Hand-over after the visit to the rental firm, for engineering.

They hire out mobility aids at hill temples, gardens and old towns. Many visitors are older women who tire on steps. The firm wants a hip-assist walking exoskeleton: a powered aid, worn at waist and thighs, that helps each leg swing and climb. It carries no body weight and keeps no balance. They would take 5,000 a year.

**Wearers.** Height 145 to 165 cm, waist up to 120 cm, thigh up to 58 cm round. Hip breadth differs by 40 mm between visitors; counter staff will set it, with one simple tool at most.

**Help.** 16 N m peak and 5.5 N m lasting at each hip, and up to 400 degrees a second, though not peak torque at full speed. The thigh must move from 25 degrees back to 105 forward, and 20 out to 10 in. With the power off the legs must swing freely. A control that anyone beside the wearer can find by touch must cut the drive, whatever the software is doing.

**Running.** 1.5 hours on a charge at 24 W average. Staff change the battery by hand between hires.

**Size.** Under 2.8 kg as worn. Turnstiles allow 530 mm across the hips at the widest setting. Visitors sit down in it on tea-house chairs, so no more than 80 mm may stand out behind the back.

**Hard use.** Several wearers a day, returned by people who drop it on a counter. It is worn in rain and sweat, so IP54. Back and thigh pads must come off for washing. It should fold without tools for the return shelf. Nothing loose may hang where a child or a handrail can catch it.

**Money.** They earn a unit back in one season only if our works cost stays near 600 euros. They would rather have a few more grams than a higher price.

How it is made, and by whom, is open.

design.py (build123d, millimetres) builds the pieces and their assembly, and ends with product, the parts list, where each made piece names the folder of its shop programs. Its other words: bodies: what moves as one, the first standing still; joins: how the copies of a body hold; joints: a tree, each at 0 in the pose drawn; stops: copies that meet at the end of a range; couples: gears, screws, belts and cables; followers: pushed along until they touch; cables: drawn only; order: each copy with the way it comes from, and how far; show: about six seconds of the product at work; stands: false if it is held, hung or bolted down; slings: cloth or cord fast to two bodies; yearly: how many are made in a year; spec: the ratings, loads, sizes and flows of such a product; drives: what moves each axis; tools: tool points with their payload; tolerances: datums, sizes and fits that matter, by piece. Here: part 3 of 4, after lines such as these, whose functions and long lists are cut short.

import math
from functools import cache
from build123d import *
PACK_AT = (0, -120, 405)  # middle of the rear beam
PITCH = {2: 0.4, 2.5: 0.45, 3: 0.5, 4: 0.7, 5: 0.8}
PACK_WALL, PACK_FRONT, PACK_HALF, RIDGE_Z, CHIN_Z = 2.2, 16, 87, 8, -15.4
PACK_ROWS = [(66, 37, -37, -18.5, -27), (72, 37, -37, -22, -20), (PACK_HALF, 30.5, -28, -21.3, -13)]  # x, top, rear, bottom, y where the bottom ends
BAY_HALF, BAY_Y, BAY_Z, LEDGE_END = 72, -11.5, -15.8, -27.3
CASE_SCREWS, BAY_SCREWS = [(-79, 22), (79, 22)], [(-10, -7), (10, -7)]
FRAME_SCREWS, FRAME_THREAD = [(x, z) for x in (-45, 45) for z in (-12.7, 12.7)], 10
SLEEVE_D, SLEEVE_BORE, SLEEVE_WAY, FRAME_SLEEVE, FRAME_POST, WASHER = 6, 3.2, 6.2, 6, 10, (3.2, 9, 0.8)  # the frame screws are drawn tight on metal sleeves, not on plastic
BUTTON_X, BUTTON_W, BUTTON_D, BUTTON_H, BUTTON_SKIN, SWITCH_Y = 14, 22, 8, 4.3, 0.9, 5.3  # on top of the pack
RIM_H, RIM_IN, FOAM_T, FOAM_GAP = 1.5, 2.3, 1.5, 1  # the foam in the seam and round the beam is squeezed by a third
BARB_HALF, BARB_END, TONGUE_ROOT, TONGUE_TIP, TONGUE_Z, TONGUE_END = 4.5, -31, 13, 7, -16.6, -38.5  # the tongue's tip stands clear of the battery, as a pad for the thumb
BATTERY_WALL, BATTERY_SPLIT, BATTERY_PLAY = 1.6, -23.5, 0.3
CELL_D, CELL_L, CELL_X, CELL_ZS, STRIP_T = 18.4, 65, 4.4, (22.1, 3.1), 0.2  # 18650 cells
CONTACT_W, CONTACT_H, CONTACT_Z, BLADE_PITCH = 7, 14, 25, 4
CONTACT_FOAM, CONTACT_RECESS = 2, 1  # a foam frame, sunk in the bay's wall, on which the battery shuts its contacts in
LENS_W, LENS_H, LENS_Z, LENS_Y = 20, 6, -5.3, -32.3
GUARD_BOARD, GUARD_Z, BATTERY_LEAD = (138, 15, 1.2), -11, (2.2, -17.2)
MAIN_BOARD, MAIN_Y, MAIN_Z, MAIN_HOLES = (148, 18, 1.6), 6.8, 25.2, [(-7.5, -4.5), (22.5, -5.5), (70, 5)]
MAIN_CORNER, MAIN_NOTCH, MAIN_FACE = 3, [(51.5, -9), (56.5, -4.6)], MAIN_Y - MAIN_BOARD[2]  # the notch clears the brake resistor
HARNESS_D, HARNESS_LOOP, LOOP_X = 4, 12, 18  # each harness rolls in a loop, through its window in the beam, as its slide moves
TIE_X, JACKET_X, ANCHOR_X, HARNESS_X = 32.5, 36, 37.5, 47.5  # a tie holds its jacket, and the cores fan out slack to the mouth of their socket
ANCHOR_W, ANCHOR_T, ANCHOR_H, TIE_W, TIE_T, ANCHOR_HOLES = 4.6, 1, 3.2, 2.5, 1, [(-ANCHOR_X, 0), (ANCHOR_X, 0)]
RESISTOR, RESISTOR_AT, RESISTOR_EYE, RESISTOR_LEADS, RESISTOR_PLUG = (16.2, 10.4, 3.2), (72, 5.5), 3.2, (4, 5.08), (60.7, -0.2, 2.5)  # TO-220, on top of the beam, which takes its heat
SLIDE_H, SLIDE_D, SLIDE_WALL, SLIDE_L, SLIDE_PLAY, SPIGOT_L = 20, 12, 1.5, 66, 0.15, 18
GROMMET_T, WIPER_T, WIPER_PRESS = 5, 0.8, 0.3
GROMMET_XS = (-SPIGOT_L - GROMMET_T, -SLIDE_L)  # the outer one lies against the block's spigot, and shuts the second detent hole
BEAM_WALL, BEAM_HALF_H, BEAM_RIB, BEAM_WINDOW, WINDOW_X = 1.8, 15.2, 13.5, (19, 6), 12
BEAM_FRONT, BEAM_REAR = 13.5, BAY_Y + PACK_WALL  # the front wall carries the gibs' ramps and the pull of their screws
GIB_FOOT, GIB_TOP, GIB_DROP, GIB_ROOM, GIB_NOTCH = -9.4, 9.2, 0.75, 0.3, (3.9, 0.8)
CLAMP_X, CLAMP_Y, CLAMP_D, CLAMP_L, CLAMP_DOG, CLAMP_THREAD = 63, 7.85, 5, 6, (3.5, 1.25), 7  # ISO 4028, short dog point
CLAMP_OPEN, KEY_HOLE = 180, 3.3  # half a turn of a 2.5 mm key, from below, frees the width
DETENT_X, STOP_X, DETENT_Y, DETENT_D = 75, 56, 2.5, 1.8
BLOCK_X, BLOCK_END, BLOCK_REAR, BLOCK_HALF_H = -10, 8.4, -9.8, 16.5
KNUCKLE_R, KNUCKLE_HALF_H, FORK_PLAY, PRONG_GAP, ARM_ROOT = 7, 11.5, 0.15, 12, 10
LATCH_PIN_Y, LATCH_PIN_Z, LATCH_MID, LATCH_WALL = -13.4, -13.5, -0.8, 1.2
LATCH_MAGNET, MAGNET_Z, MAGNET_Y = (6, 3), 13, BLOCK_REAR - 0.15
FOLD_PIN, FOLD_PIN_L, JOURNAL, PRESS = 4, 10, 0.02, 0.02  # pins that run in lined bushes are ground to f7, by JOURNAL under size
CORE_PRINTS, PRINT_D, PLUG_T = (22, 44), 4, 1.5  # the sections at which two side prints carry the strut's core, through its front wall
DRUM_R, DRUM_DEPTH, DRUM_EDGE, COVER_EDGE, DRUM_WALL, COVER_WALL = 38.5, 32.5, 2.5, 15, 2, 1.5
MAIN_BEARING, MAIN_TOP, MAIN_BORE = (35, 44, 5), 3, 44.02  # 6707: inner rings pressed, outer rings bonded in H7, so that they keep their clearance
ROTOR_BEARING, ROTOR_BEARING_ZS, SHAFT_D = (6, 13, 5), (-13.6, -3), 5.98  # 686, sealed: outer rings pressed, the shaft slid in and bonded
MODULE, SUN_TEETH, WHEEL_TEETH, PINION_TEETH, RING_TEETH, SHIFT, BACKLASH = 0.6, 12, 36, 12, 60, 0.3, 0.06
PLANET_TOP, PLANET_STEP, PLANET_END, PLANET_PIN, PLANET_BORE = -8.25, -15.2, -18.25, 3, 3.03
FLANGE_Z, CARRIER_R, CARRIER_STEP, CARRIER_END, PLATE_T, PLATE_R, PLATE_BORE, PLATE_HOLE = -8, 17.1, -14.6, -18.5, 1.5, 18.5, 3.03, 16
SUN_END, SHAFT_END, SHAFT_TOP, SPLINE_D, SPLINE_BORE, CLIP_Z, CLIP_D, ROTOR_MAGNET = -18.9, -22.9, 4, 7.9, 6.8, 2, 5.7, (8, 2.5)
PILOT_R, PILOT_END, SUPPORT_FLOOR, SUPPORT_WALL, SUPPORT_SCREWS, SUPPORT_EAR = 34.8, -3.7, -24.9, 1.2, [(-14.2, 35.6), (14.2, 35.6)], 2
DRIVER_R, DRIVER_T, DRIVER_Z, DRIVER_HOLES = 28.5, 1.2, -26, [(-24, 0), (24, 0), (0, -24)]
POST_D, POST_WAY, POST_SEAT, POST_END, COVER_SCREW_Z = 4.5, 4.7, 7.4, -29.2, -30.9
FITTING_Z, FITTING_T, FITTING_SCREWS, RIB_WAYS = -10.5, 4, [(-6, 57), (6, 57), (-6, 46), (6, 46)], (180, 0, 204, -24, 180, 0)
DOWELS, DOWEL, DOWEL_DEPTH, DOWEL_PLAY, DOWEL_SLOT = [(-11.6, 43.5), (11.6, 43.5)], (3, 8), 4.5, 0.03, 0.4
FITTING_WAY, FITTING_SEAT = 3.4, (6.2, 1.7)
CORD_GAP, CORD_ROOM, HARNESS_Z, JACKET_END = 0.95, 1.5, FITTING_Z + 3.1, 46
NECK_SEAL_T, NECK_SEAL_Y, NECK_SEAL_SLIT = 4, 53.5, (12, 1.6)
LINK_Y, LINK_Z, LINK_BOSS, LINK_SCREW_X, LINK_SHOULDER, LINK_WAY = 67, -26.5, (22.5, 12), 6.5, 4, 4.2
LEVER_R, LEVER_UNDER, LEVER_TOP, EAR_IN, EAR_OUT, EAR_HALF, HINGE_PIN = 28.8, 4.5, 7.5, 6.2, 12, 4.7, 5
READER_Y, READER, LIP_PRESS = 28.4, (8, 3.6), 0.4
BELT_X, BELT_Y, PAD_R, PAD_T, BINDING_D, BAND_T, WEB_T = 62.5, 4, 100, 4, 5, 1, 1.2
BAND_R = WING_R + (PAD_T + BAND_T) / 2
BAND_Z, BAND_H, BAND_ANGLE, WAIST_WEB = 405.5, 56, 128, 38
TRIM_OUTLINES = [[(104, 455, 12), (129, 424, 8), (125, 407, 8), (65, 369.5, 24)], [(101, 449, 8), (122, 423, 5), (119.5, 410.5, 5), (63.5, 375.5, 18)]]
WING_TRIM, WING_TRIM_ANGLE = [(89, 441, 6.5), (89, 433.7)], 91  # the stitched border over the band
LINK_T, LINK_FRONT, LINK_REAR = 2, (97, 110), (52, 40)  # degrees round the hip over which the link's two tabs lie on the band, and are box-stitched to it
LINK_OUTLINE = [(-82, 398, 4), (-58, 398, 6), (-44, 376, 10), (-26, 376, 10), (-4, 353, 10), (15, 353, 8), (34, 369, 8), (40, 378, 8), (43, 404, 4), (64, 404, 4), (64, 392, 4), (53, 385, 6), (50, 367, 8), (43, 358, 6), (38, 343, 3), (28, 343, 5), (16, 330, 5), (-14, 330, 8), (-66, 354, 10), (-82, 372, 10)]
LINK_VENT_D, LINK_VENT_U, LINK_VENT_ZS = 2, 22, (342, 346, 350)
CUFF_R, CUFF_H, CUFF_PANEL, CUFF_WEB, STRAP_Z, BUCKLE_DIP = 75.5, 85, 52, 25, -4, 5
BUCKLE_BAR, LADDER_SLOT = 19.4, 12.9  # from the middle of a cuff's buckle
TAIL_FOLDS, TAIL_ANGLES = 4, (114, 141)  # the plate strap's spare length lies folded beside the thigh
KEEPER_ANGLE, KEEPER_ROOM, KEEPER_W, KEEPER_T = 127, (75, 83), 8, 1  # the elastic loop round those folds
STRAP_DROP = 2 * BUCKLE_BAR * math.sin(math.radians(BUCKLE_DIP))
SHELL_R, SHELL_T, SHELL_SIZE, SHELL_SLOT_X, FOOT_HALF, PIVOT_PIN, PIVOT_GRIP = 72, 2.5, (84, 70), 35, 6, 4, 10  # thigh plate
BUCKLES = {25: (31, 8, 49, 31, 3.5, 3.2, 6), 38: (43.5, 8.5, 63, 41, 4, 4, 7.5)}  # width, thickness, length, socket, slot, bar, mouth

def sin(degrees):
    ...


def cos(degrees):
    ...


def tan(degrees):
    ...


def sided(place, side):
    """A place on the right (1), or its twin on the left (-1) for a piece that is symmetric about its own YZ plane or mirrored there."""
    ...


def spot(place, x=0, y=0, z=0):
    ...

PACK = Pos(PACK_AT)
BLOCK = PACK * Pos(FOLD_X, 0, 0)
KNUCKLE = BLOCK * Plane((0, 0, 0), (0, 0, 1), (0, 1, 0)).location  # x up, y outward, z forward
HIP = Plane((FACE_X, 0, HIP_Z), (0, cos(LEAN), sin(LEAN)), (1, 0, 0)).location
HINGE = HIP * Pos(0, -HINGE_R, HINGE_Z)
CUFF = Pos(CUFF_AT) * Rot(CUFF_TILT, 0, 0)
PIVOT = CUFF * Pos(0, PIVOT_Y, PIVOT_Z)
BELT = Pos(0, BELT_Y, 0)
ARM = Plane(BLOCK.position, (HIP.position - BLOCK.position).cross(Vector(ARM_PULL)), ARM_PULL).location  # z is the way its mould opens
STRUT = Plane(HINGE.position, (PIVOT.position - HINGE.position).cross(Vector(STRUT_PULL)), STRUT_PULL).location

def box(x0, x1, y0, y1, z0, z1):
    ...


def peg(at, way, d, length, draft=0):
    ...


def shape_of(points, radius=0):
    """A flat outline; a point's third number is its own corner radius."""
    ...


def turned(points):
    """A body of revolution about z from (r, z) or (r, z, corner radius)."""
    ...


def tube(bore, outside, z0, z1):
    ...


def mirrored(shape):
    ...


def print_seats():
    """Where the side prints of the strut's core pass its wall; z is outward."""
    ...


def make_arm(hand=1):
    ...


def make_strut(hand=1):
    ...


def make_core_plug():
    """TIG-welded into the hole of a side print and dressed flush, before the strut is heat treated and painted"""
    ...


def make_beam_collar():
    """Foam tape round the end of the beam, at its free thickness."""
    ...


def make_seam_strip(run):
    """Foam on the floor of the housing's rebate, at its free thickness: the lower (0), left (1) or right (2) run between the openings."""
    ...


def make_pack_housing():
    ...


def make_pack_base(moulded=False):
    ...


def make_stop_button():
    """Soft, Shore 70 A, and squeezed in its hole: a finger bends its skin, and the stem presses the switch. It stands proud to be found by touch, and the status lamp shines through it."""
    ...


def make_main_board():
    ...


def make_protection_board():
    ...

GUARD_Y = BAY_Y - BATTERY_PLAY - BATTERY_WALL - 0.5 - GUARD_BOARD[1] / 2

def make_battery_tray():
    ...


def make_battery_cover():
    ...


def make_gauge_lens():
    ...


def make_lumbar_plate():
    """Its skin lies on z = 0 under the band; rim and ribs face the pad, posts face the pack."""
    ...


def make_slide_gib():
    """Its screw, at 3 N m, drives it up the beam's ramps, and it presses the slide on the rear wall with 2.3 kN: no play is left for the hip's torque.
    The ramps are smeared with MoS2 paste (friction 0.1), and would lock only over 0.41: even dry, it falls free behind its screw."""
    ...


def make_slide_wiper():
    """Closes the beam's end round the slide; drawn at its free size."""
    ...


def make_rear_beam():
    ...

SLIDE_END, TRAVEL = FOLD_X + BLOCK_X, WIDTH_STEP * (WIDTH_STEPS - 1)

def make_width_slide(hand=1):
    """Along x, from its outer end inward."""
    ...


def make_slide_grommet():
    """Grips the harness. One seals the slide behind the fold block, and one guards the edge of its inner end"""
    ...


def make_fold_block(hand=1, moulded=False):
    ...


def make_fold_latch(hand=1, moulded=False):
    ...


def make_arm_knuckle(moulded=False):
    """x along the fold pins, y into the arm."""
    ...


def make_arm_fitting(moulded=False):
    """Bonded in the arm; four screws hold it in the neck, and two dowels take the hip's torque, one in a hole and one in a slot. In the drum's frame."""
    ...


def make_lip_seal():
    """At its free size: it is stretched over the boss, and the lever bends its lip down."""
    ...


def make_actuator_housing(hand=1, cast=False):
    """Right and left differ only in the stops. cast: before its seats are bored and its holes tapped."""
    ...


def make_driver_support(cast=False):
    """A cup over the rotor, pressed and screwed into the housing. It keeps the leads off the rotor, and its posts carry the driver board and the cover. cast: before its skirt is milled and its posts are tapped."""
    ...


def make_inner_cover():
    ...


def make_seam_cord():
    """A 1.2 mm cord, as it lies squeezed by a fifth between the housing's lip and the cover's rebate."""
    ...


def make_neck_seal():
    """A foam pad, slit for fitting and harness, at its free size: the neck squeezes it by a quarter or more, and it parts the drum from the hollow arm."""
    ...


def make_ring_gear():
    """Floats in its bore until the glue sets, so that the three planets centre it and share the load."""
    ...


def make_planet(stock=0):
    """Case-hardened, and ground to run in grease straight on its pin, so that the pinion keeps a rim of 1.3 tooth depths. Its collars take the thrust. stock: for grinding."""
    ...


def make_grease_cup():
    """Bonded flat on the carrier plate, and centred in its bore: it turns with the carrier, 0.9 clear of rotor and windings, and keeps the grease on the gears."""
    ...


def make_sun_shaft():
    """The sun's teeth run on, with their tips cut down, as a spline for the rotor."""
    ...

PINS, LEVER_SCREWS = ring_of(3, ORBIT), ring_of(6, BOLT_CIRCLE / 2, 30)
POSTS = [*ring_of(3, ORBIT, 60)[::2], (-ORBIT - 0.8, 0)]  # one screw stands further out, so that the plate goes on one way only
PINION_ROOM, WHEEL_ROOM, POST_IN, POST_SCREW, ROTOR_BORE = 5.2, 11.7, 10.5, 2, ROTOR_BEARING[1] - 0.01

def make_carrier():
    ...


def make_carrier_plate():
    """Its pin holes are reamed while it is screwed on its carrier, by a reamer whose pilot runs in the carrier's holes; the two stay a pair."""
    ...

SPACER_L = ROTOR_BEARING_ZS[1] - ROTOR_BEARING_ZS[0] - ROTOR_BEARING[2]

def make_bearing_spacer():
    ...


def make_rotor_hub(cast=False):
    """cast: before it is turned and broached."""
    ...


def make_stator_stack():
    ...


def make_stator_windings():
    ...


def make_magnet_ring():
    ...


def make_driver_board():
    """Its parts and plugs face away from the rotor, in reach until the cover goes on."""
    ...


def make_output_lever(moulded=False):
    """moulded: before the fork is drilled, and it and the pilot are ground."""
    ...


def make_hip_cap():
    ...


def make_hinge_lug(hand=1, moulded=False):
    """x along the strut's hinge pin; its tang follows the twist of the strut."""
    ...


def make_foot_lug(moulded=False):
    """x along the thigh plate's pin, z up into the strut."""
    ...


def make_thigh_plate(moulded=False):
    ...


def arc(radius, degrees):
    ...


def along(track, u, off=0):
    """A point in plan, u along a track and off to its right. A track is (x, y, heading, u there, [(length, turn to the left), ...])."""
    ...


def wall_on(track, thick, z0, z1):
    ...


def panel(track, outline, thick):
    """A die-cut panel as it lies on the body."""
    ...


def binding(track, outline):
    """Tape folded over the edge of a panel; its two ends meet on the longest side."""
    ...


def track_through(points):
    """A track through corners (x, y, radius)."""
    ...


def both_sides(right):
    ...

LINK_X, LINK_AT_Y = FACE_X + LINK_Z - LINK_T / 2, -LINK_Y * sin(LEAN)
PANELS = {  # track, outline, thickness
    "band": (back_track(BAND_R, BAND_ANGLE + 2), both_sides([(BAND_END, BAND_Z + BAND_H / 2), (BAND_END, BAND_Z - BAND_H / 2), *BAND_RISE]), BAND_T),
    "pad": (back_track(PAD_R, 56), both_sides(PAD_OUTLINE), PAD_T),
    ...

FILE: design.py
def link_track():
    """From the band beside the hip, across the seat on the neck, and back onto the band behind it; u = 0 on the seat."""
    r = BAND_R + (BAND_T + LINK_T) / 2
    on = lambda angle, run: (BELT_X + r * sin(angle) + run * cos(angle), BELT_Y - r * cos(angle) + run * sin(angle))
    bow = lambda start, end: (*on(start, r * tan((end - start) / 2)), r)
    knee = (LINK_X - on(LINK_FRONT[0], 0)[0]) / cos(LINK_FRONT[0])
    x, y, heading, _, spans = track_through([on(LINK_FRONT[1], 0), bow(*LINK_FRONT), (*on(LINK_FRONT[0], knee), 30), (LINK_X, LINK_AT_Y - 17.5, 5), (*on(LINK_REAR[0], 6), 6), bow(*LINK_REAR), on(LINK_REAR[1], 0)])
    lead = sum(length for length, _ in spans[:3])
    return (x, y, heading, LINK_AT_Y - lead - along((x, y, heading, 0, spans), lead).Y, spans)


def link_holes():
    return [spot(HIP, s * LINK_SCREW_X, LINK_Y, LINK_Z) for s in (1, -1)]


def link_vents():
    """Three small holes behind the seat, where the link flexes."""
    outside, inside = (along(link_track(), LINK_VENT_U, off) for off in (-LINK_T, LINK_T))
    return [(outside + (0, 0, z), (inside - outside).normalized()) for z in LINK_VENT_ZS]


def make_belt_link(hand=1):
    with BuildPart() as link:
        add(panel(link_track(), LINK_OUTLINE, LINK_T))
        add([peg(p + (1, 0, 0), (-1, 0, 0), LINK_WAY, LINK_T + 2) for p in link_holes()], mode=Mode.SUBTRACT)
        add([peg(p, way, LINK_VENT_D, LINK_T + 2) for p, way in link_vents()], mode=Mode.SUBTRACT)
    return link.part if hand > 0 else mirrored(link.part)


def make_lumbar_pad():
    return panel(*PANELS["pad"])


def make_lumbar_cushion():
    return panel(*PANELS["cushion"])


def make_belt_wing(hand=1):
    return panel(*PANELS["wing"]) if hand > 0 else mirrored(panel(*PANELS["wing"]))


def make_wing_trim():
    return panel(*PANELS["wing trim"])


def make_cuff_band():
    return panel(*PANELS["cuff"])


def make_cuff_cover():
    """Sewn to the strap along its whole run and caught in the binding: it spreads the strap's pull over the foam."""
    return panel(*PANELS["cuff cover"])


def make_cuff_facing():
    return panel(*PANELS["cuff face"])


def make_thigh_pad():
    return panel(*PANELS["thigh"])


def make_thigh_cushion():
    return panel(*PANELS["thigh cushion"])


def make_binding(name, hand=1):
    return binding(*PANELS[name][:2]) if hand > 0 else mirrored(binding(*PANELS[name][:2]))


def make_pad_trim():
    track, _, thick = PANELS["trim"]
    with BuildPart() as trim:
        add(panel(*PANELS["trim"]))
        add(panel(track, both_sides(TRIM_OUTLINES[1]), thick + 0.4), mode=Mode.SUBTRACT)
    return trim.part


def make_belt_band():
    with BuildPart() as band:
        add(panel(*PANELS["band"]))
        add([peg((x, -BAND_R - 1, PACK_AT[2] + z), (0, 1, 0), FRAME_POST + 0.4, 2) for x, z in FRAME_SCREWS], mode=Mode.SUBTRACT)
    return band.part


def webbing(track, width):
    with BuildPart() as strap:
        add(wall_on(track, WEB_T, -width / 2, width / 2))
    return strap.part


def round_thigh(radius, angle, corner=0):
    """In a cuff's plan, angle from the back."""
    return (radius * sin(angle), -radius * cos(angle), corner)


CUFF_BUCKLE_X, WAIST_BUCKLE_Y, LOOP = 76.5, BAND_R + (BAND_T + WEB_T) / 2 + 3.1, 3.1


def off_band():
    """The end of the strap's loop, inside the cuff band: it is box-stitched through the band to the strap outside."""
    r = CUFF_R - (PAD_T + WEB_T) / 2
    return [round_thigh(r, 44), round_thigh(r / cos(7), 51, r - 16), round_thigh(r - 0.2, 61, 15), round_thigh(r - 0.4, 66, 2)]


def round_plate_bar():
    """Over the bar at the thigh plate's end, through its slot and back under it."""
    over, under = SHELL_R + SHELL_T + WEB_T / 2 + 0.1, SHELL_R - WEB_T / 2
    return [round_thigh(over + 0.3, 144, 10), (SHELL_SLOT_X, math.sqrt(over**2 - SHELL_SLOT_X**2) + 0.2, 1), (SHELL_SLOT_X, math.sqrt(under**2 - SHELL_SLOT_X**2), 1), round_thigh(under - 0.1, 142.5, 4)]


def make_cuff_strap():
    """One length takes the drive's pull: from the buckle round the back of the band, sunk in its foam under the cover, and through the thigh plate, where it folds back on itself with a tail to pull."""
    x, r = CUFF_BUCKLE_X, CUFF_R + (PAD_T - WEB_T) / 2
    loop = [*off_band(), (x - LOOP, -26, 2), (x - LOOP, -BUCKLE_BAR, 2), (x + LOOP, -BUCKLE_BAR, 2), (x + LOOP, -25.6, 3)]
    over_binding = [round_thigh(r / cos(2.5), 56.5, 4), round_thigh(r + 1.85, 60.3, 4), round_thigh(r + 2, 64, 6)]
    inner = [*over_binding, (73.6, -22, 10), (74.4, -10, 30), (73.5, 18, 40), round_thigh(SHELL_R + 4.4, 130, 20), *round_plate_bar()[::-1], round_thigh(SHELL_R + 5.9, 130, 20), (75, 18.4, 40), (76, -4, 15), (79.5, -14)]
    return webbing(track_through([*loop, *over_binding[::-1], round_thigh(r / cos(54), 0, r), *((-u, *rest) for u, *rest in inner)]), CUFF_WEB)


def make_plate_strap():
    """Sewn round the plate's bar, and threaded through the ladder lock of the buckle's plug. Let out, its tail and the cuff strap's take a thigh of 64 cm."""
    x, layer, r, (near, far) = CUFF_BUCKLE_X, WEB_T + 0.2, SHELL_R + 4.3, TAIL_ANGLES
    ladder = [(x - LOOP - layer, LADDER_SLOT, 2), (x + LOOP + 0.8, LADDER_SLOT, 2), (x + LOOP + 0.8, BUCKLE_BAR, 2), (x - LOOP, BUCKLE_BAR, 2)]
    lead = [round_thigh(SHELL_R + 0.7, 139), *round_plate_bar()[::-1], round_thigh(r / cos(13), 127, r), (x - LOOP - layer, 25.5, 6)]
    *start, spans = track_through([*lead, *ladder, (x - LOOP, 25.8, 7), round_thigh(r + layer, near)])
    folds = [span for k in range(TAIL_FOLDS) for way in [(-1) ** k] for span in (arc(r + (k + 1) * layer, way * (far - near)), arc(layer / 2, -180 * way))]
    return webbing((*start, spans + folds[:-1]), CUFF_WEB)


def make_tail_keeper():
    """A loop of elastic, sewn to the plate strap: it holds the folded tail. x is outward from the thigh."""
    (near, far), half_w, half_h = KEEPER_ROOM, KEEPER_W / 2, CUFF_WEB / 2 + 0.05
    with BuildPart() as keeper:
        add(box(near - KEEPER_T, far + KEEPER_T, -half_w, half_w, -half_h - KEEPER_T, half_h + KEEPER_T))
        add(box(near, far, -half_w, half_w, -half_h, half_h), mode=Mode.SUBTRACT)
    return keeper.part


def make_waist_strap():
    """Runs through the buckle and back on itself; let out, the folds of the two tails take a waist of 135 cm."""
    r, layer = BAND_R + (BAND_T + WEB_T) / 2, WEB_T + 0.2
    jog = math.degrees(math.acos(1 - (2 * LOOP - layer) / 7.2))
    lie = lambda k, way: [(20, 0), arc(r + k * layer, -35)] if way < 0 else [arc(r + k * layer, 35), (20, 0)]
    tail = [(4.5, 0), arc(3.6, -jog), arc(3.6, jog), (BELT_X - 52.7 - 7.2 * sin(jog), 0), *lie(1, -1), arc(layer / 2, 180), *lie(2, 1), arc(layer / 2, -180), *lie(3, -1)]
    track = (BELT_X + r * sin(110), -r * cos(110), 110, 0, [arc(r, 70), (BELT_X - 28.2, 0), arc(LOOP, -180), *tail])
    return webbing(track, WAIST_WEB)


# ---------------------------------------------------------------- bought parts
def make_buckle_socket(strap):
    width, thick, _, length, slot, bar, mouth = BUCKLES[strap]
    deep = length - 1.6 * bar - slot
    with BuildPart() as socket:
        with BuildSketch():
            with Locations((-length / 2, 0)):
                RectangleRounded(length, width, 0.1 * width)
            with Locations(*[(-mouth - 0.45 * (deep - mouth), s * width * 0.62) for s in (1, -1)]):
                Ellipse(0.42 * (deep - mouth), 0.27 * width, mode=Mode.SUBTRACT)
        extrude(amount=thick / 2, both=True)
        extrude(Plane.XZ * shape_of([(0, -thick / 2), (0, thick / 2), (-0.7 * deep, thick / 2), (-length, 0.22 * thick), (-length, -0.22 * thick), (-0.7 * deep, -thick / 2)]), amount=width, both=True, mode=Mode.INTERSECT)
        add([box(-deep, 0, -0.42 * width, 0.42 * width, 1.5 - thick / 2, thick / 2 - 1.5), box(-mouth - 0.86 * (deep - mouth), -mouth, -width, width, 1.5 - thick / 2, thick / 2 - 1.5)], mode=Mode.SUBTRACT)
        add(box(bar - length, bar + slot - length, -strap / 2 - 0.5, strap / 2 + 0.5, -thick, thick), mode=Mode.SUBTRACT)
    return socket.part


def make_buckle_plug(strap):
    width, thick, closed, length, slot, bar, mouth = BUCKLES[strap]
    tip, base, arm, stem = length - 1.6 * bar - slot - 1, closed - length, 0.42 * width - 0.2, 0.09 * width
    with BuildPart() as plug:
        for s in (1, -1):
            prong = [(1, arm - stem), (1, arm), (-mouth - 0.1, arm), (-mouth - 0.1, width / 2), (-0.5 * (mouth + tip), 0.47 * width), (-tip, 0.24 * width), (-tip, 0.17 * width), (-0.5 * (mouth + tip), arm - stem)]
            extrude(shape_of([(x, s * y) for x, y in prong]), amount=thick / 2 - 1.7, both=True)
        extrude(Plane.XZ * shape_of([(0.1, -thick / 2), (0.1, thick / 2), (0.2 * base, thick / 2), (base, 0.2 * thick), (base, -0.2 * thick), (0.2 * base, -thick / 2)]), amount=width / 2, both=True)
        fillet(plug.edges().group_by(Axis.X)[-1].filter_by(Axis.Z), 0.1 * width)
        add([box(base - k * (bar + slot) - bar, base - (k + 1) * (bar + slot), -strap / 2 - 0.5, strap / 2 + 0.5, -thick, thick) for k in (0, 1)], mode=Mode.SUBTRACT)
    return plug.part


def make_screw(kind, d, length):
    """ISO7380 button head, ISO10642 countersunk, ISO4026 set screw, or a pan-head screw for plastics."""
    r, tip = d / 2, [(0.4 * d, -length), (0, -length)]
    if kind == "button":
        top, side = 0.55 * d, [(0.38 * d, 0.55 * d), (0.86 * d, 0.25 * d), (0.95 * d, 0.08 * d), (0.95 * d, 0), (r, 0), (r, 0.12 * d - length), *tip]
    elif kind == "countersunk":
        top, side = 0, [(1.12 * d, 0), (r, -0.62 * d), (r, 0.1 * d - length), *tip]
    elif kind == "set":
        top, side = 0, [(r, 0), (r, 0.12 * d - length), *tip]
    else:
        top, side = 0.83 * d, [(0.64 * d, 0.83 * d), (0.95 * d, 0.48 * d), (0.95 * d, 0), (r, 0), (r, 0.8 * d - length), (0.2, -length), (0, -length)]
    with BuildPart() as screw:
        add(turned([(0, top), *side]))
        with BuildSketch(Plane.XY.offset(top)):
            RegularPolygon(0.25 * d if kind == "set" else 0.32 * d, 6, major_radius=False)
        extrude(amount=-0.36 * d, mode=Mode.SUBTRACT)
    return screw.part


def make_clamp_screw():
    r, (dog, reach) = CLAMP_D / 2, CLAMP_DOG
    with BuildPart() as screw:
        add(turned([(0, 0), (r, 0), (r, reach + 0.5 - CLAMP_L), (r - 0.5, reach - CLAMP_L), (dog / 2, reach - CLAMP_L), (dog / 2, -CLAMP_L), (0, -CLAMP_L)]))
        with BuildSketch():
            RegularPolygon(CLAMP_D / 4, 6, major_radius=False)
        extrude(amount=-2, mode=Mode.SUBTRACT)
    return screw.part


def make_link_screw():
    """Its shoulder is drawn tight on the arm's fitting, so that neither the belt's pull nor the screw's own goes through plastic."""
    r, shoulder = LINK_SHOULDER / 2, FITTING_Z - FITTING_T - LINK_Z + LINK_T
    with BuildPart() as screw:
        add(turned([(0, 2.5), (3.5, 2.5, 0.4), (3.5, 0), (r, 0), (r, -shoulder), (1.5, -shoulder), (1.5, -shoulder - 5.7), (1.2, -shoulder - 6), (0, -shoulder - 6)]))
        with BuildSketch(Plane.XY.offset(2.5)):
            RegularPolygon(1, 6, major_radius=False)
        extrude(amount=-1.6, mode=Mode.SUBTRACT)
    return screw.part


def make_pin(d, length):
    c = 0.1 * d
    return turned([(0, 0), (d / 2 - c, 0), (d / 2, c), (d / 2, length - c), (d / 2 - c, length), (0, length)])


def make_fold_pin():
    return make_pin(FOLD_PIN - JOURNAL, FOLD_PIN_L)


def make_hinge_pin():
    return make_pin(HINGE_PIN - JOURNAL, 2 * EAR_OUT)


def make_clevis_pin():
    """From under its head; the groove takes an E-clip DIN 6799 3.2."""
    r, groove = PIVOT_PIN / 2, 2 * PIVOT_GRIP
    return turned([(0, -1), (r + 1, -1), (r + 1, 0), (r, 0), (r, groove), (1.6, groove), (1.6, groove + 0.65), (r, groove + 0.65), (r, groove + 1.7), (r - 0.3, groove + 2), (0, groove + 2)])


def make_e_clip():
    with BuildPart() as clip:
        with BuildSketch():
            Circle(3.5)
            Circle(1.6, mode=Mode.SUBTRACT)
            Polygon((-1.35, 0), (-1.35, -1.3), (-2.4, -4), (2.4, -4), (1.35, -1.3), (1.35, 0), align=None, mode=Mode.SUBTRACT)
        extrude(amount=0.6)
    return clip.part


def make_spring_pin(hole, length):
    """Slotted, and drawn at its free size: it presses on its hole."""
    with BuildPart() as pin:
        add(turned([(hole / 2 - 0.4, 0), (hole / 2 - 0.1, 0), (hole / 2 + 0.1, 0.6), (hole / 2 + 0.1, length - 0.6), (hole / 2 - 0.1, length), (hole / 2 - 0.4, length)]))
        add(box(0, hole, -0.3, 0.3, 0, length), mode=Mode.SUBTRACT)
    return pin.part


def make_bush(bore, outside, length):
    return tube(bore + 0.02, outside, 0, length)


def make_inner_ring(size, section):
    return tube(size[0], size[0] + 2 * section, 0, size[2])


def make_outer_ring(size, section, inner):
    """With its balls and seals."""
    r, width, seal = size[1] / 2, size[2], size[0] / 2 + inner + 0.04
    return turned([(r, 0), (r, width), (r - section, width), (r - section, width - 0.3), (seal, width - 0.3), (seal, 0.3), (r - section, 0.3), (r - section, 0)])


def make_circlip():
    with BuildPart() as clip:
        with BuildSketch():
            with Locations((0, -0.3)):
                Circle(4)
            with Locations((-1.5, 4), (1.5, 4)):
                Circle(1.2)
                Circle(0.6, mode=Mode.SUBTRACT)
            Circle(CLIP_D / 2, mode=Mode.SUBTRACT)
            with Locations((0, 4)):
                Rectangle(0.8, 4, mode=Mode.SUBTRACT)
        extrude(amount=0.7)
    return clip.part


def make_encoder_ring():
    return tube(2 * LEVER_R - 4.4, 2 * LEVER_R, LEVER_UNDER - 1.2, LEVER_UNDER)


def make_encoder_reader():
    with BuildPart() as reader:
        add(box(-READER[0] / 2, READER[0] / 2, READER_Y - READER[1] / 2, READER_Y + READER[1] / 2, -DRUM_WALL, 2.6))
        add(box(-READER[0] / 2 - 1.2, READER[0] / 2 + 1.2, READER_Y - READER[1] / 2, READER_Y + READER[1] / 2, 0, 1))
    return reader.part


def make_plunger_body():
    return turned([(1.2, 0), (1.7, 0), (2, -0.3), (2, -8.7), (1.7, -9), (0, -9), (0, -5.5), (1.3, -5.5), (1.3, -0.15), (1.2, -0.15)]) - box(-3, 3, -0.3, 0.3, -9, -8.3)


def make_plunger_ball():
    with BuildPart() as ball:
        with Locations((0, 0, -0.73)):
            Sphere(1.25)
    return ball.part


def make_stop_switch():
    """Stands on the main board; y = 0 is its row of pins, and its plunger points along +y at the button."""
    with BuildPart() as switch:
        add([box(-3.7, 3.7, -1, 2.5, 0, 7), box(-3.7, -3.4, -4, -1, 0, 4), box(3.4, 3.7, -4, -1, 0, 4), peg((0, 2.5, 4), (0, 1, 0), 3.5, 0.65)])
    return switch.part


def make_brake_resistor():
    """From its screw hole; its leads are cut short, and their wires are soldered on and sleeved."""
    (length, width, thick), (reach, pitch) = RESISTOR, RESISTOR_LEADS
    end = RESISTOR_EYE - length
    with BuildPart() as resistor:
        add(box(end, RESISTOR_EYE, -width / 2, width / 2, 0, thick))
        add([box(end - reach, end, y - 0.4, y + 0.4, 1.7, 2.3) for y in (-pitch / 2, pitch / 2)])
        add(peg((0, 0, 0), (0, 0, 1), RESISTOR_EYE, thick), mode=Mode.SUBTRACT)
    return resistor.part


def make_tie_anchor():
    """From its screw hole; the harness lies along x, on its bridge."""
    reach, half = ANCHOR_X - TIE_X, ANCHOR_W / 2
    with BuildPart() as anchor:
        with BuildSketch():
            add(shape_of([(-1.5 * reach, -half), (half, -half, 2), (half, half, 2), (-1.5 * reach, half)]))
            Circle(1.2, mode=Mode.SUBTRACT)
        extrude(amount=ANCHOR_T)
        add(box(-1.5 * reach, -0.5 * reach, -half, half, 0, ANCHOR_H))
        add(box(-reach - TIE_W / 2 - 0.15, TIE_W / 2 + 0.15 - reach, -half, half, 0, TIE_T + 0.3), mode=Mode.SUBTRACT)
    return anchor.part


def make_cable_tie():
    """Drawn tight round the anchor's bridge and the harness, and cut off."""
    half, low, high = ANCHOR_W / 2, TIE_T + 0.3, ANCHOR_H + HARNESS_D
    with BuildPart() as tie:
        with BuildSketch(Plane.YZ):
            add(shape_of(both_sides([(half + TIE_T, low - TIE_T, TIE_T), (half + TIE_T, high + TIE_T, HARNESS_D / 2 + TIE_T)])))
            add(shape_of(both_sides([(half, low), (half, high, HARNESS_D / 2)])), mode=Mode.SUBTRACT)
        extrude(amount=TIE_W / 2, both=True)
        add(box(-TIE_W + 0.3, TIE_W - 0.3, -half, half, high, high + 3.5))
    return tie.part


def make_window_seal():
    """Squeezed into the window behind the battery's catch"""
    with BuildPart() as seal:
        add(box(-BARB_HALF - 0.9, BARB_HALF + 0.9, -1.1, 0.9, -0.7, 3.5))
    return seal.part


def make_cell():
    r = CELL_D / 2
    return turned([(0, 0), (r - 0.4, 0), (r, 0.5), (r, CELL_L - 1.7), (r - 0.4, CELL_L - 1.2), (3.3, CELL_L - 1.2), (3.3, CELL_L), (0, CELL_L)])


def make_nickel_strip(top):
    """Stands on the protection board and is welded to the cells' ends, which lie at +x."""
    height = top + 4 - GUARD_Z - GUARD_BOARD[2]
    with BuildPart() as strip:
        add([box(-STRIP_T, 0, -3, 3, 0, height), box(0, 4, -3, 3, 0, STRIP_T)])
    return strip.part


def make_cell_link():
    """Welded to a cell's end at +x; its free leg laps its twin's."""
    with BuildPart() as link:
        add([box(CELL_X - STRIP_T, CELL_X, -5, 2.5, -3, 3), box(-2, CELL_X, -5, STRIP_T - 5, -3, 3)])
    return link.part


def blades(grow):
    return [box(-2 - grow, 2 + grow, -5.3 - grow, 0, z - 0.4 - grow, z + 0.4 + grow) for z in (-BLADE_PITCH, 0, BLADE_PITCH)]


def make_battery_plug():
    """Stands on the main board, and reaches through the wall of the bay."""
    flange = PACK_WALL + FOAM_GAP
    with BuildPart() as plug:
        add([box(-CONTACT_W / 2, CONTACT_W / 2, 0, MAIN_Y - MAIN_BOARD[2] - BAY_Y, -CONTACT_H / 2, CONTACT_H / 2), box(-CONTACT_W / 2 - 2, CONTACT_W / 2 + 2, flange, flange + 1.2, -CONTACT_H / 2 - 2, CONTACT_H / 2 + 2), *blades(0)])
    return plug.part


def foam_frame(seat, thickness):
    """Round the battery plug, at its free thickness."""
    with BuildPart() as seal:
        for grow, mode in ((2, Mode.ADD), (0.3, Mode.SUBTRACT)):
            add(box(-CONTACT_W / 2 - grow, CONTACT_W / 2 + grow, seat - thickness, seat, -CONTACT_H / 2 - grow, CONTACT_H / 2 + grow), mode=mode)
    return seal.part


def make_plug_seal():
    """On the plug's flange; it shuts the pack."""
    return foam_frame(PACK_WALL + FOAM_GAP, FOAM_T)


def make_contact_seal():
    """In the bay's wall; the battery presses it, and it keeps rain and sweat off the blades."""
    return foam_frame(CONTACT_RECESS, CONTACT_FOAM)


def make_battery_socket():
    with BuildPart() as socket:
        add(box(-CONTACT_W / 2, CONTACT_W / 2, -BATTERY_PLAY - 7, -BATTERY_PLAY, -CONTACT_H / 2, CONTACT_H / 2))
        add(blades(0.01), mode=Mode.SUBTRACT)
    return socket.part


# ---------------------------------------------------------------- assembly
SIDES = (1, -1)
X, Y, Z = Vector(1, 0, 0), Vector(0, 1, 0), Vector(0, 0, 1)


def facing(at, way):
    return Plane(at, z_dir=way).location


def pair(place, piece, within=Location()):
    """A copy on the right and one on the left."""
    return [sided(place, s) * within * piece for s in SIDES]


def sets(place, piece, spots):
    """Copies at spots on the right, then on the left."""
    return [sided(place, s) * within * piece for s in SIDES for within in spots]


TOWARD_BACK = Plane.XZ.location  # x as it is, y up, z to the rear
ON_BOARD = PACK * Pos(0, MAIN_FACE, MAIN_Z) * TOWARD_BACK
ON_BEAM = PACK * Pos(*RESISTOR_AT, BEAM_HALF_H)
PLUNGER = PACK * Pos(DETENT_X, DETENT_Y, -SLIDE_H / 2 - SLIDE_PLAY)
CLAMP = PACK * facing((CLAMP_X, CLAMP_Y, GIB_FOOT + GIB_NOTCH[1] - CLAMP_L), -Z)
STRAPS = CUFF * Pos(0, 0, STRAP_Z)
DIPPED = STRAPS * Pos(0, -BUCKLE_BAR, 0) * Rot(-BUCKLE_DIP, 0, 0) * Pos(0, BUCKLE_BAR, 0)
CUFF_BUCKLE = Plane((CUFF_BUCKLE_X, BUCKLES[25][3] - BUCKLES[25][2] / 2, 0), Y, X).location
WAIST_BUCKLE = BELT * Plane((BUCKLES[38][3] - BUCKLES[38][2] / 2, WAIST_BUCKLE_Y, BAND_Z), X, Y).location
STRIP_Z = GUARD_Z + GUARD_BOARD[2]
CELLS = [PACK * facing((x, BATTERY_SPLIT, z), way) for x, z, way in ((-CELL_X, CELL_ZS[1], -X), (-CELL_X - CELL_L, CELL_ZS[0], X), (CELL_X, CELL_ZS[0], X), (CELL_X + CELL_L, CELL_ZS[1], -X))]


def over(place, piece, within=Location()):
    """On a cuff: the left copy is the right one turned over about y."""
    return [sided(place, s) * Rot(0, 90 - 90 * s, 0) * within * piece for s in SIDES]


if __name__ == "__main__":
    sunk_m3, pan = (lambda length: make_screw("countersunk", 3, length)), (lambda length: make_screw("pan", 2.2, length))
    cell, cell_ring, frame_screw, case_screw, bay_screw, board_screw = make_cell(), tube(9, 17.5, 0, 0.25), make_screw("button", 3, 16), pan(9.5), sunk_m3(6), pan(6.5)
    end_strip, terminal_strip, cell_link, waist_strap = make_nickel_strip(CELL_ZS[0]), make_nickel_strip(CELL_ZS[1]), make_cell_link(), make_waist_strap()
    sleeve, washer, wiper, small_screw = tube(SLEEVE_BORE, SLEEVE_D, 0, FRAME_SLEEVE), tube(*WASHER[:2], 0, WASHER[2]), make_slide_wiper(), make_screw("button", 2.5, 6)
    anchor, cable_tie, core_plug, short_screw = make_tie_anchor(), make_cable_tie(), make_core_plug(), make_screw("button", 3, 8)
    assembly = Compound(children=[
        PACK * make_rear_beam(),  # Rear beam-1
        PACK * make_pack_housing(),  # Pack housing-1
        PACK * make_pack_base(),  # Pack base-1
        *[PACK * facing((x, 2.5, z), Y) * case_screw for x, z in CASE_SCREWS],  # Case screw
        *[PACK * facing((x, BAY_Y, z), -Y) * bay_screw for x, z in BAY_SCREWS],  # Bay screw
        PACK * Pos(0, MAIN_Y, MAIN_Z) * TOWARD_BACK * make_main_board(),  # Main board-1
        *[ON_BOARD * Pos(x, y, z) * board_screw for holes, z in ((MAIN_HOLES, 0), (ANCHOR_HOLES, ANCHOR_T)) for x, y in holes],  # Board screw
        *[ON_BOARD * Rot(0, 0, 90 - 90 * s) * Pos(ANCHOR_X, 0, 0) * anchor for s in SIDES],  # Tie anchor
        *[ON_BOARD * Pos(s * TIE_X, 0, 0) * cable_tie for s in SIDES],  # Cable tie
        ON_BEAM * make_brake_resistor(),  # Brake resistor-1
        ON_BEAM * Pos(0, 0, RESISTOR[2]) * short_screw,  # Resistor screw-1
        ON_BOARD * Pos(BUTTON_X, SWITCH_Y, 0) * make_stop_switch(),  # Stop switch-1
        PACK * Pos(BUTTON_X, 0, PACK_ROWS[0][1] - PACK_WALL - 0.06) * make_stop_button(),  # Stop button-1
        PACK * Pos(0, BEAM_REAR, TONGUE_Z) * make_window_seal(),  # Window seal-1
        *pair(PACK * Pos(PACK_HALF - 1.8, 0, 0), make_beam_collar()),  # Beam collar
        PACK * make_seam_strip(0),  # Seam strip lower-1
        PACK * make_seam_strip(1),  # Seam strip left-1
        PACK * make_seam_strip(2),  # Seam strip right-1
        PACK * Pos(0, BAY_Y, CONTACT_Z) * make_battery_plug(),  # Battery plug-1
        PACK * Pos(0, BAY_Y, CONTACT_Z) * make_plug_seal(),  # Plug seal-1
        PACK * Pos(0, BAY_Y, CONTACT_Z) * make_contact_seal(),  # Contact seal-1
        PACK * make_battery_tray(),  # Battery tray-1
        PACK * make_battery_cover(),  # Battery cover-1
        PACK * Pos(0, LENS_Y, LENS_Z) * TOWARD_BACK * make_gauge_lens(),  # Gauge lens-1
        PACK * Pos(0, BAY_Y, CONTACT_Z) * make_battery_socket(),  # Battery socket-1
        PACK * Pos(0, GUARD_Y, GUARD_Z) * make_protection_board(),  # Protection board-1
        *[place * cell for place in CELLS],  # Cell
        *[place * Pos(0, 0, CELL_L - 1.2) * cell_ring for place in CELLS],  # Cell ring
        *[PACK * Pos(-s * (CELL_X + CELL_L), BATTERY_SPLIT, STRIP_Z) * Rot(0, 0, 90 - 90 * s) * end_strip for s in SIDES],  # End strip
        *[PACK * Pos(s * CELL_X, BATTERY_SPLIT, STRIP_Z) * Rot(0, 0, 90 - 90 * s) * terminal_strip for s in SIDES],  # Terminal strip
        *[PACK * Pos(0, BATTERY_SPLIT - STRIP_T * (s < 0), CELL_ZS[0]) * Rot(0, 90 - 90 * s, 0) * cell_link for s in SIDES],  # Cell link
        Pos(0, BELT_Y - BAND_R + BAND_T / 2, PACK_AT[2]) * TOWARD_BACK * make_lumbar_plate(),  # Lumbar plate-1
        *[PACK * facing((x, BEAM_FRONT, z), Y) * sleeve for x, z in FRAME_SCREWS],  # Frame sleeve
        *[PACK * facing((x, BEAM_FRONT + FRAME_SLEEVE, z), Y) * washer for x, z in FRAME_SCREWS],  # Frame washer
        *[PACK * facing((x, BEAM_FRONT + FRAME_SLEEVE + WASHER[2], z), Y) * frame_screw for x, z in FRAME_SCREWS],  # Frame screw
        BELT * make_lumbar_pad(),  # Lumbar pad-1
        BELT * make_binding("pad"),  # Pad binding-1
        BELT * make_lumbar_cushion(),  # Lumbar cushion-1
        BELT * make_pad_trim(),  # Pad trim-1
        BELT * make_belt_band(),  # Belt band-1
        BELT * make_belt_wing(),  # Belt wing right-1
        BELT * make_belt_wing(-1),  # Belt wing left-1
        BELT * make_binding("wing"),  # Wing binding right-1
        BELT * make_binding("wing", -1),  # Wing binding left-1
        *pair(BELT * Pos(BELT_X, 0, 0) * Rot(0, 0, WING_TRIM_ANGLE), make_wing_trim()),  # Wing trim
        *over(BELT * Pos(0, 0, BAND_Z), waist_strap),  # Waist strap
        WAIST_BUCKLE * make_buckle_socket(38),  # Waist buckle socket-1
        WAIST_BUCKLE * make_buckle_plug(38),  # Waist buckle plug-1
        Location() * make_belt_link(),  # Belt link right-1
        Location() * make_belt_link(-1),  # Belt link left-1
        *pair(PLUNGER, make_plunger_body()),  # Ball plunger body
        *pair(PLUNGER, make_plunger_ball()),  # Ball plunger ball
        *pair(PACK * Pos(STOP_X, DETENT_Y, 15), make_screw("set", 3, 6)),  # Stop screw
        *pair(PACK * Pos(CLAMP_X, 0, 0), make_slide_gib()),  # Slide gib
        *pair(CLAMP, make_clamp_screw()),  # Clamp screw
        *pair(PACK * facing((CLAMP_X, CLAMP_Y, -BEAM_HALF_H), -Z), tube(KEY_HOLE, 6.4, 0, 1.2)),  # Key seal

        *[PACK * Plane.YZ.offset(x).location * wiper for x in (PACK_HALF, -PACK_HALF - WIPER_T)],  # Slide wiper
        PACK * Pos(SLIDE_END, 0, 0) * make_width_slide(),  # Width slide right-1
        PACK * Pos(-SLIDE_END, 0, 0) * make_width_slide(-1),  # Width slide left-1
        *sets(PACK * Plane((SLIDE_END, 0, 0), Z, X).location, make_slide_grommet(), [Pos(0, 0, x) for x in GROMMET_XS]),  # Slide grommet
        BLOCK * make_fold_block(),  # Fold block right-1
        sided(BLOCK, -1) * make_fold_block(-1),  # Fold block left-1
        BLOCK * make_fold_latch(),  # Fold latch right-1
        sided(BLOCK, -1) * make_fold_latch(-1),  # Fold latch left-1
        *pair(BLOCK * facing((0, MAGNET_Y - 0.02, MAGNET_Z), -Y), make_pin(*LATCH_MAGNET)),  # Latch magnet
        *pair(BLOCK * facing((LATCH_MID - 9, LATCH_PIN_Y, LATCH_PIN_Z), X), make_spring_pin(2.5, 18)),  # Latch pin
        *sets(BLOCK, make_fold_pin(), [Pos(0, 0, BLOCK_HALF_H - FOLD_PIN_L), Pos(0, 0, -BLOCK_HALF_H)]),  # Fold pin
        *sets(BLOCK, make_bush(FOLD_PIN, 5.5, 4), [Pos(0, 0, KNUCKLE_HALF_H - 4.2), Pos(0, 0, 0.2 - KNUCKLE_HALF_H)]),  # Fold bush
        *pair(KNUCKLE, make_arm_knuckle()),  # Arm knuckle
        ARM * make_arm(),  # Arm right-1
        sided(ARM, -1) * make_arm(-1),  # Arm left-1
        *pair(HIP, make_arm_fitting()),  # Arm fitting
        *pair(HIP, tube(HARNESS_D, 6.2, 0, 5), facing((0, LINK_Y - 2, HARNESS_Z), Y)),  # Cable grommet
        *pair(HIP, make_neck_seal(), Pos(0, NECK_SEAL_Y, FITTING_Z - FITTING_T / 2) * TOWARD_BACK),  # Neck seal
        HIP * make_actuator_housing(),  # Actuator housing right-1
        sided(HIP, -1) * make_actuator_housing(-1),  # Actuator housing left-1
        *sets(HIP, make_pin(*DOWEL), [Pos(x, y, FITTING_Z + DOWEL_DEPTH - DOWEL[1]) for x, y in DOWELS]),  # Fitting dowel
        *sets(HIP, short_screw, [facing((x, y, FITTING_Z - FITTING_T + FITTING_SEAT[1]), -Z) for x, y in FITTING_SCREWS]),  # Fitting screw
        *pair(HIP, make_seam_cord()),  # Seam cord
        *pair(HIP, make_inner_cover()),  # Inner cover
        *sets(HIP, make_link_screw(), [facing((s * LINK_SCREW_X, LINK_Y, LINK_Z - LINK_T), -Z) for s in SIDES]),  # Link screw
        *pair(HIP, make_driver_support()),  # Driver support
        *sets(HIP, small_screw, [facing((x, y, FITTING_Z - SUPPORT_EAR), -Z) for x, y in SUPPORT_SCREWS]),  # Support screw
        *pair(HIP, make_driver_board(), Pos(0, 0, DRIVER_Z) * Rot(0, 180, 0)),  # Driver board
        *sets(HIP, small_screw, [facing((x, y, COVER_SCREW_Z), -Z) for x, y in DRIVER_HOLES]),  # Driver screw
        *pair(HIP, make_stator_stack()),  # Motor stator
        *pair(HIP, make_stator_windings()),  # Motor windings
        *pair(HIP, make_magnet_ring()),  # Motor rotor
        *pair(HIP, make_rotor_hub(), Rot(0, 0, 180 / SUN_TEETH)),  # Rotor hub
        *pair(HIP, make_sun_shaft(), Rot(0, 0, 180 / SUN_TEETH)),  # Sun shaft
        *pair(HIP, make_pin(*ROTOR_MAGNET), Pos(0, 0, SHAFT_END - ROTOR_MAGNET[1])),  # Rotor encoder magnet
        *pair(HIP, make_circlip(), Pos(0, 0, CLIP_Z + 0.03)),  # Circlip
        *sets(HIP, make_inner_ring(ROTOR_BEARING, 1.1), [Pos(0, 0, z) for z in ROTOR_BEARING_ZS]),  # Rotor bearing inner ring
        *sets(HIP, make_outer_ring(ROTOR_BEARING, 1.1, 1.1), [Pos(0, 0, z) for z in ROTOR_BEARING_ZS]),  # Rotor bearing outer ring
        *pair(HIP, make_bearing_spacer(), Pos(0, 0, ROTOR_BEARING_ZS[1] - SPACER_L)),  # Bearing spacer
        *pair(HIP, make_ring_gear()),  # Ring gear
        *sets(HIP, make_planet(), [Pos(x, y, 0) for x, y in PINS]),  # Planet
        *sets(HIP, make_pin(PLANET_PIN, 20), [Pos(x, y, CARRIER_END - PLATE_T) for x, y in PINS]),  # Planet pin
        *pair(HIP, make_grease_cup()),  # Grease cup
        *pair(HIP, make_carrier()),  # Carrier
        *pair(HIP, make_carrier_plate(), Pos(0, 0, CARRIER_END - PLATE_T)),  # Carrier plate
        *sets(HIP, make_screw("countersunk", POST_SCREW, 6), [facing((x, y, CARRIER_END - PLATE_T), -Z) for x, y in POSTS]),  # Carrier screw
        *sets(HIP, make_inner_ring(MAIN_BEARING, 1.3), [Pos(0, 0, MAIN_TOP - k * MAIN_BEARING[2]) for k in (1, 2)]),  # Output bearing inner ring
        *sets(HIP, make_outer_ring(MAIN_BEARING, 1.4, 1.3), [Pos(0, 0, MAIN_TOP - k * MAIN_BEARING[2]) for k in (1, 2)]),  # Output bearing outer ring
        *pair(HIP, make_lip_seal()),  # Lip seal
        *pair(HIP, make_encoder_reader()),  # Output encoder reader
        *pair(HIP, make_encoder_ring()),  # Output encoder ring
        *pair(HIP, make_output_lever()),  # Output lever
        *sets(HIP, sunk_m3(10), [Pos(x, y, LEVER_TOP) for x, y in LEVER_SCREWS]),  # Lever screw
        *pair(HIP, make_hip_cap()),  # Hip cap
        *sets(HINGE, make_bush(HINGE_PIN, 7, 5), [facing((s * (EAR_IN + 0.4), 0, 0), X * s) for s in SIDES]),  # Hinge bush
        *pair(HINGE, make_hinge_pin(), facing((-EAR_OUT, 0, 0), X)),  # Hinge pin
        HINGE * make_hinge_lug(),  # Hinge lug right-1
        sided(HINGE, -1) * make_hinge_lug(-1),  # Hinge lug left-1
        STRUT * make_strut(),  # Strut right-1
        sided(STRUT, -1) * make_strut(-1),  # Strut left-1
        *[place * core_plug for s in SIDES for seat in print_seats() for place in [sided(STRUT * seat.offset(-PLUG_T - 0.02).location, s)]],  # Core plug
        *pair(PIVOT, make_foot_lug()),  # Foot lug
        *over(PIVOT, make_clevis_pin(), facing((PIVOT_GRIP, 0, 0), -X)),  # Pivot pin
        *over(PIVOT, make_e_clip(), Plane((-PIVOT_GRIP - 0.02, 0, 0), Z, -X).location),  # Pivot clip
        *pair(CUFF, make_thigh_plate()),  # Thigh plate
        *pair(CUFF, make_thigh_pad()),  # Thigh pad
        *pair(CUFF, make_binding("thigh")),  # Thigh pad binding
        *pair(CUFF, make_thigh_cushion()),  # Thigh cushion
        *pair(CUFF, make_cuff_band()),  # Cuff band
        *pair(CUFF, make_binding("cuff")),  # Cuff binding
        *pair(CUFF, make_cuff_cover()),  # Cuff cover
        *pair(CUFF, make_cuff_facing()),  # Cuff facing
        *over(STRAPS, make_cuff_strap()),  # Cuff strap
        *over(STRAPS * Pos(0, 0, -STRAP_DROP), make_plate_strap()),  # Plate strap
        *over(STRAPS * Pos(0, 0, -STRAP_DROP), make_tail_keeper(), Rot(0, 0, KEEPER_ANGLE - 90)),  # Tail keeper
        *over(DIPPED, make_buckle_socket(CUFF_WEB), CUFF_BUCKLE),  # Cuff buckle socket
        *over(DIPPED, make_buckle_plug(CUFF_WEB), CUFF_BUCKLE),  # Cuff buckle plug
    ])


# ---------------------------------------------------------------- product
BLACK, SATIN, CHERRY, WINE, MESH, CLOTH, TAPE = "#1d1d1e plastic", "#1a1a1b paint", "#6e151c paint", "#24181a paint", "#484848 fabric", "#303030 fabric", "#262626 fabric"
HANDS = {1: "right", -1: "left"}


def made(name, material, finish, **more):
    return {name: {"folder": name.lower().replace(" ", "_"), "material": material, "finish": finish, **more}}


def handed(name, material, finish, **more):
    return {**made(f"{name} right", material, finish, **more), **made(f"{name} left", material, finish, **more)}


def bought(name, sold_as, material=None, finish=None, grams=None, **more):
    given = {"material": material, "finish": finish, "grams": grams}
    return {name: {"bought": sold_as, **{k: v for k, v in given.items() if v}, **more}}


MOTOR = "frameless outer-rotor brushless motor 60 x 8, 24 slots, 28 poles, 14.4 V, 0.45 N m, 1.4 N m peak"
OUTPUT_BEARING, PLUNGER_NAME = "thin section ball bearing 6707-2RS C3, 35 x 44 x 5, 1.6 kN", "ball plunger M4 x 9, slot, steel, strong spring, 12 to 22 N"
FOAM_STRIP = "self-adhesive closed-cell foam strip"
pieces = {
    **made("Rear beam", "aluminium 6061-T6", "black anodised aluminium"),
    **made("Pack housing", "PC-ABS", BLACK),
    **made("Pack base", "PC-ABS", BLACK),
    **made("Main board", "FR4", "green"),
    **made("Stop button", "TPU", "translucent grey plastic"),
    **made("Battery tray", "PC-ABS V0", BLACK),
    **made("Battery cover", "PC-ABS V0", BLACK),
    **made("Gauge lens", "PC", "#0c0c0e plastic"),
    **made("Protection board", "FR4", "green"),
    **made("Lumbar plate", "PA6", BLACK),
    **made("Lumbar pad", "foam", MESH),
    **made("Lumbar cushion", "foam", CLOTH),
    **made("Belt band", "fabric", "#2a2a2a fabric"),
    **handed("Belt wing", "foam", "#383838 fabric"),
    **handed("Belt link", "PP", "#161616 plastic"),
    **handed("Width slide", "aluminium 6061-T6", "black anodised aluminium"),
    **made("Slide gib", "stainless steel 420", "stainless steel"),
    **made("Slide wiper", "rubber NBR", "black rubber"),
    **made("Slide grommet", "TPU", "black rubber"),
    **handed("Fold block", "stainless steel 420", SATIN),  # as are knuckles, fittings, levers and lugs
    **handed("Fold latch", "stainless steel 420", SATIN),
    **made("Fold pin", "stainless steel 420", "ground steel"),
    **made("Arm knuckle", "stainless steel 420", SATIN),
    **handed("Arm", "aluminium A356", SATIN),  # temper T6, as are the struts
    **made("Arm fitting", "stainless steel 420", "stainless steel"),
    **handed("Actuator housing", "aluminium A380", SATIN),
    **made("Driver support", "aluminium A380", "aluminium"),
    **made("Inner cover", "PC-ABS", BLACK),
    **made("Driver board", "FR4", "green"),
    **made("Rotor hub", "aluminium A380", "aluminium"),
    **made("Sun shaft", "case-hardening steel 16MnCr5", "ground steel"),
    **made("Bearing spacer", "aluminium 6061-T6", "aluminium"),
    **made("Ring gear", "sintered steel", "steel"),
    **made("Planet", "case-hardening steel 16MnCr5", "steel"),
    **made("Grease cup", "PA6", BLACK),
    **made("Carrier", "aluminium 7075-T6", "aluminium"),
    **made("Carrier plate", "stainless steel 304", "stainless steel"),
    **made("Lip seal", "rubber NBR", "black rubber"),
    **made("Output lever", "stainless steel 420", CHERRY),
    **made("Hip cap", "PC-ABS", CHERRY),
    **made("Hinge pin", "stainless steel 420", "ground steel"),
    **handed("Hinge lug", "stainless steel 420", CHERRY),
    **handed("Strut", "aluminium A356", WINE),
    **made("Core plug", "aluminium 6061-T6", WINE),
    **made("Foot lug", "stainless steel 316", SATIN),
    **made("Thigh plate", "PA6-GF30", BLACK),
    **made("Thigh pad", "foam", TAPE),
    **made("Thigh cushion", "foam", CLOTH),
    **made("Cuff band", "foam", CLOTH),
    **made("Cuff cover", "fabric", CLOTH),
    **made("Cuff facing", "fabric", "#343434 fabric"),
    # Every machine screw and both plungers carry a nylon locking patch, which also seals their holes
    **bought("Case screw", "TAPPING 2.2x9.5"),
    **bought("Board screw", "TAPPING 2.2x6.5"),
    **bought("Driver screw", "ISO7380 M2.5x6", finish="blackened steel"),
    **bought("Support screw", "ISO7380 M2.5x6"),
    **bought("Bay screw", "ISO10642 M3x6"),
    **bought("Fitting screw", "ISO7380 M3x8"),
    **bought("Resistor screw", "ISO7380 M3x8"),
    **bought("Fitting dowel", "ISO2338 3x8"),
    **bought("Lever screw", "ISO10642 M3x10"),
    **bought("Frame screw", "ISO7380 M3x16"),
    **bought("Frame sleeve", "aluminium round spacer M3 x 6, plain, outside 6", "aluminium", "aluminium", 0.33),
    **bought("Frame washer", "large washer ISO 7093, 3.2 x 9 x 0.8, stainless", "stainless steel 304", "stainless steel", 0.35),
    **bought("Link screw", "shoulder screw 4 x 14, M3 x 6, low head, 2 mm hexagon socket, stainless", "stainless steel 304", "blackened steel", 2.4, threads=[{"male": True, "d": 3, "pitch": PITCH[3], "from": [0, 0, -14], "to": [0, 0, -20]}]),
    **bought("Carrier screw", "ISO10642 M2x6"),
    **bought("Clamp screw", "set screw with dog point ISO 4028 M5 x 6, 45H, 2.5 mm hexagon socket", "hardened steel", "zinc steel", 0.7, threads=[{"male": True, "d": CLAMP_D, "pitch": PITCH[CLAMP_D], "from": [0, 0, 0], "to": [0, 0, CLAMP_DOG[1] - CLAMP_L]}]),
    **bought("Stop screw", "ISO4026 M3x6"),
    **bought("Pivot pin", "headed pin 4 x 22 with a groove for an E-clip, stainless", "stainless steel 303", "stainless steel", 2.4),
    **bought("Pivot clip", "DIN6799 3.2"),
    **bought("Latch magnet", "MAGNET 6x3"),
    **bought("Latch pin", "slotted spring pin ISO 8752 2.5 x 18, stainless", "stainless spring steel 301", "stainless steel", 0.45, flexible=True),
    **bought("Planet pin", "hardened dowel pin 3 m6 x 20, steel, ISO 8734", "hardened steel", "ground steel", 1.1),
    **bought("Fold bush", "wrapped composite bush 4 x 5.5 x 4", "mild steel strip with sintered bronze and PTFE lining", "tin-plated steel", 0.34),
    **bought("Hinge bush", "wrapped composite bush 5 x 7 x 5", "mild steel strip with sintered bronze and PTFE lining", "tin-plated steel", 0.71),
    **bought("Circlip", "shaft circlip DIN 471 6 x 0.7, groove 5.7 x 0.8", "spring steel", "blackened steel", 0.12, flexible=True),
    **bought("Ball plunger body", PLUNGER_NAME, "mild steel", "blackened steel", 0.67, threads=[{"male": True, "d": 4, "pitch": 0.7, "from": [0, 0, -9], "to": [0, 0, 0]}]),
    **bought("Ball plunger ball", PLUNGER_NAME, "hardened steel", "hardened steel", 0.064),
    **bought("Rotor bearing inner ring", "BEARING 686"),
    **bought("Rotor bearing outer ring", "BEARING 686"),
    **bought("Output bearing inner ring", OUTPUT_BEARING, "bearing steel", "ground steel", 5.5),
    **bought("Output bearing outer ring", OUTPUT_BEARING, "bearing steel", "ground steel", 9.5),
    **bought("Motor stator", MOTOR, "laminated silicon steel", "steel", 38),
    **bought("Motor windings", MOTOR, "copper, potted", "copper", 34),
    **bought("Motor rotor", MOTOR, "steel ring with neodymium magnets", "nickel", 31),
    **bought("Rotor encoder magnet", "neodymium disc magnet 8 x 2.5, magnetised across its diameter", "neodymium", "nickel", 0.92),
    **bought("Output encoder ring", "magnetic encoder ring 57.6 x 53.2 x 1.2, absolute", "bonded ferrite", "dark grey plastic", 1.8),
    **bought("Output encoder reader", "magnetic encoder reader 8 x 3.6, absolute 14 bit, 3.3 V, with lead", "epoxy", "black plastic", 0.6),
    **bought("Seam cord", "O-ring cord 1.2 mm, NBR", "rubber NBR", "black rubber", 0.4),
    **bought("Neck seal", "closed-cell foam pad 30 x 15 x 4, slit", "foam", "black foam", 0.2),
    **bought("Cable grommet", "rubber cable sleeve 4 x 6.2 x 5, NBR", "rubber NBR", "black rubber", 0.11),
    **bought("Cell", "lithium-ion cell 18650, 3.6 V, 3000 mAh, 15 A", "mild steel can, nickel-plated", "nickel-plated steel", 46),
    **bought("Cell ring", "self-adhesive insulating ring for the plus end of an 18650, 17.5 x 9 x 0.25", "card", "green card", 0.05),
    **bought("End strip", "nickel-plated steel strip 6 x 0.2, 40 long", "mild steel, nickel-plated", "nickel", 0.39, flexible=True),
    **bought("Terminal strip", "nickel-plated steel strip 6 x 0.2, 21 long", "mild steel, nickel-plated", "nickel", 0.2, flexible=True),
    **bought("Cell link", "nickel-plated steel strip 6 x 0.2, 14 long", "mild steel, nickel-plated", "nickel", 0.13, flexible=True),
    **bought("Battery plug", "battery blade connector, plug for a circuit board, 3 way, 15 A", "PBT with brass blades", "black plastic", 3.6),
    **bought("Battery socket", "battery blade connector, socket, 3 way, 15 A", "PBT with brass contacts", "black plastic", 1.6),
    **bought("Stop switch", "right-angle tactile switch 6 x 6, 12 V 50 mA, 1.6 N", "nylon with steel bracket", "black plastic", 0.4),
    **bought("Brake resistor", "thick-film power resistor TO-220, 6.2 ohm 50 W, insulated, on thermal paste", "ceramic in epoxy", "black plastic", 1.4),
    **bought("Tie anchor", "screw-mount anchor for cable ties 10 x 4.6 x 3.2, nylon", "PA6", "white plastic", 0.07),
    **bought("Cable tie", "cable tie 2.5 x 100, nylon", "PA6", "black plastic", 0.15, flexible=True),
    **bought("Window seal", FOAM_STRIP + " 4.2 x 2, 11 long", "foam", "black foam", 0.02),
    **bought("Plug seal", "self-adhesive closed-cell foam frame 18 x 11 x 1.5", "foam", "black foam", 0.02),
    **bought("Contact seal", "self-adhesive closed-cell foam frame 18 x 11 x 2", "foam", "black foam", 0.03),
    **bought("Key seal", "self-adhesive closed-cell foam washer 3.3 x 6.4 x 1.2", "foam", "black foam", 0.005),
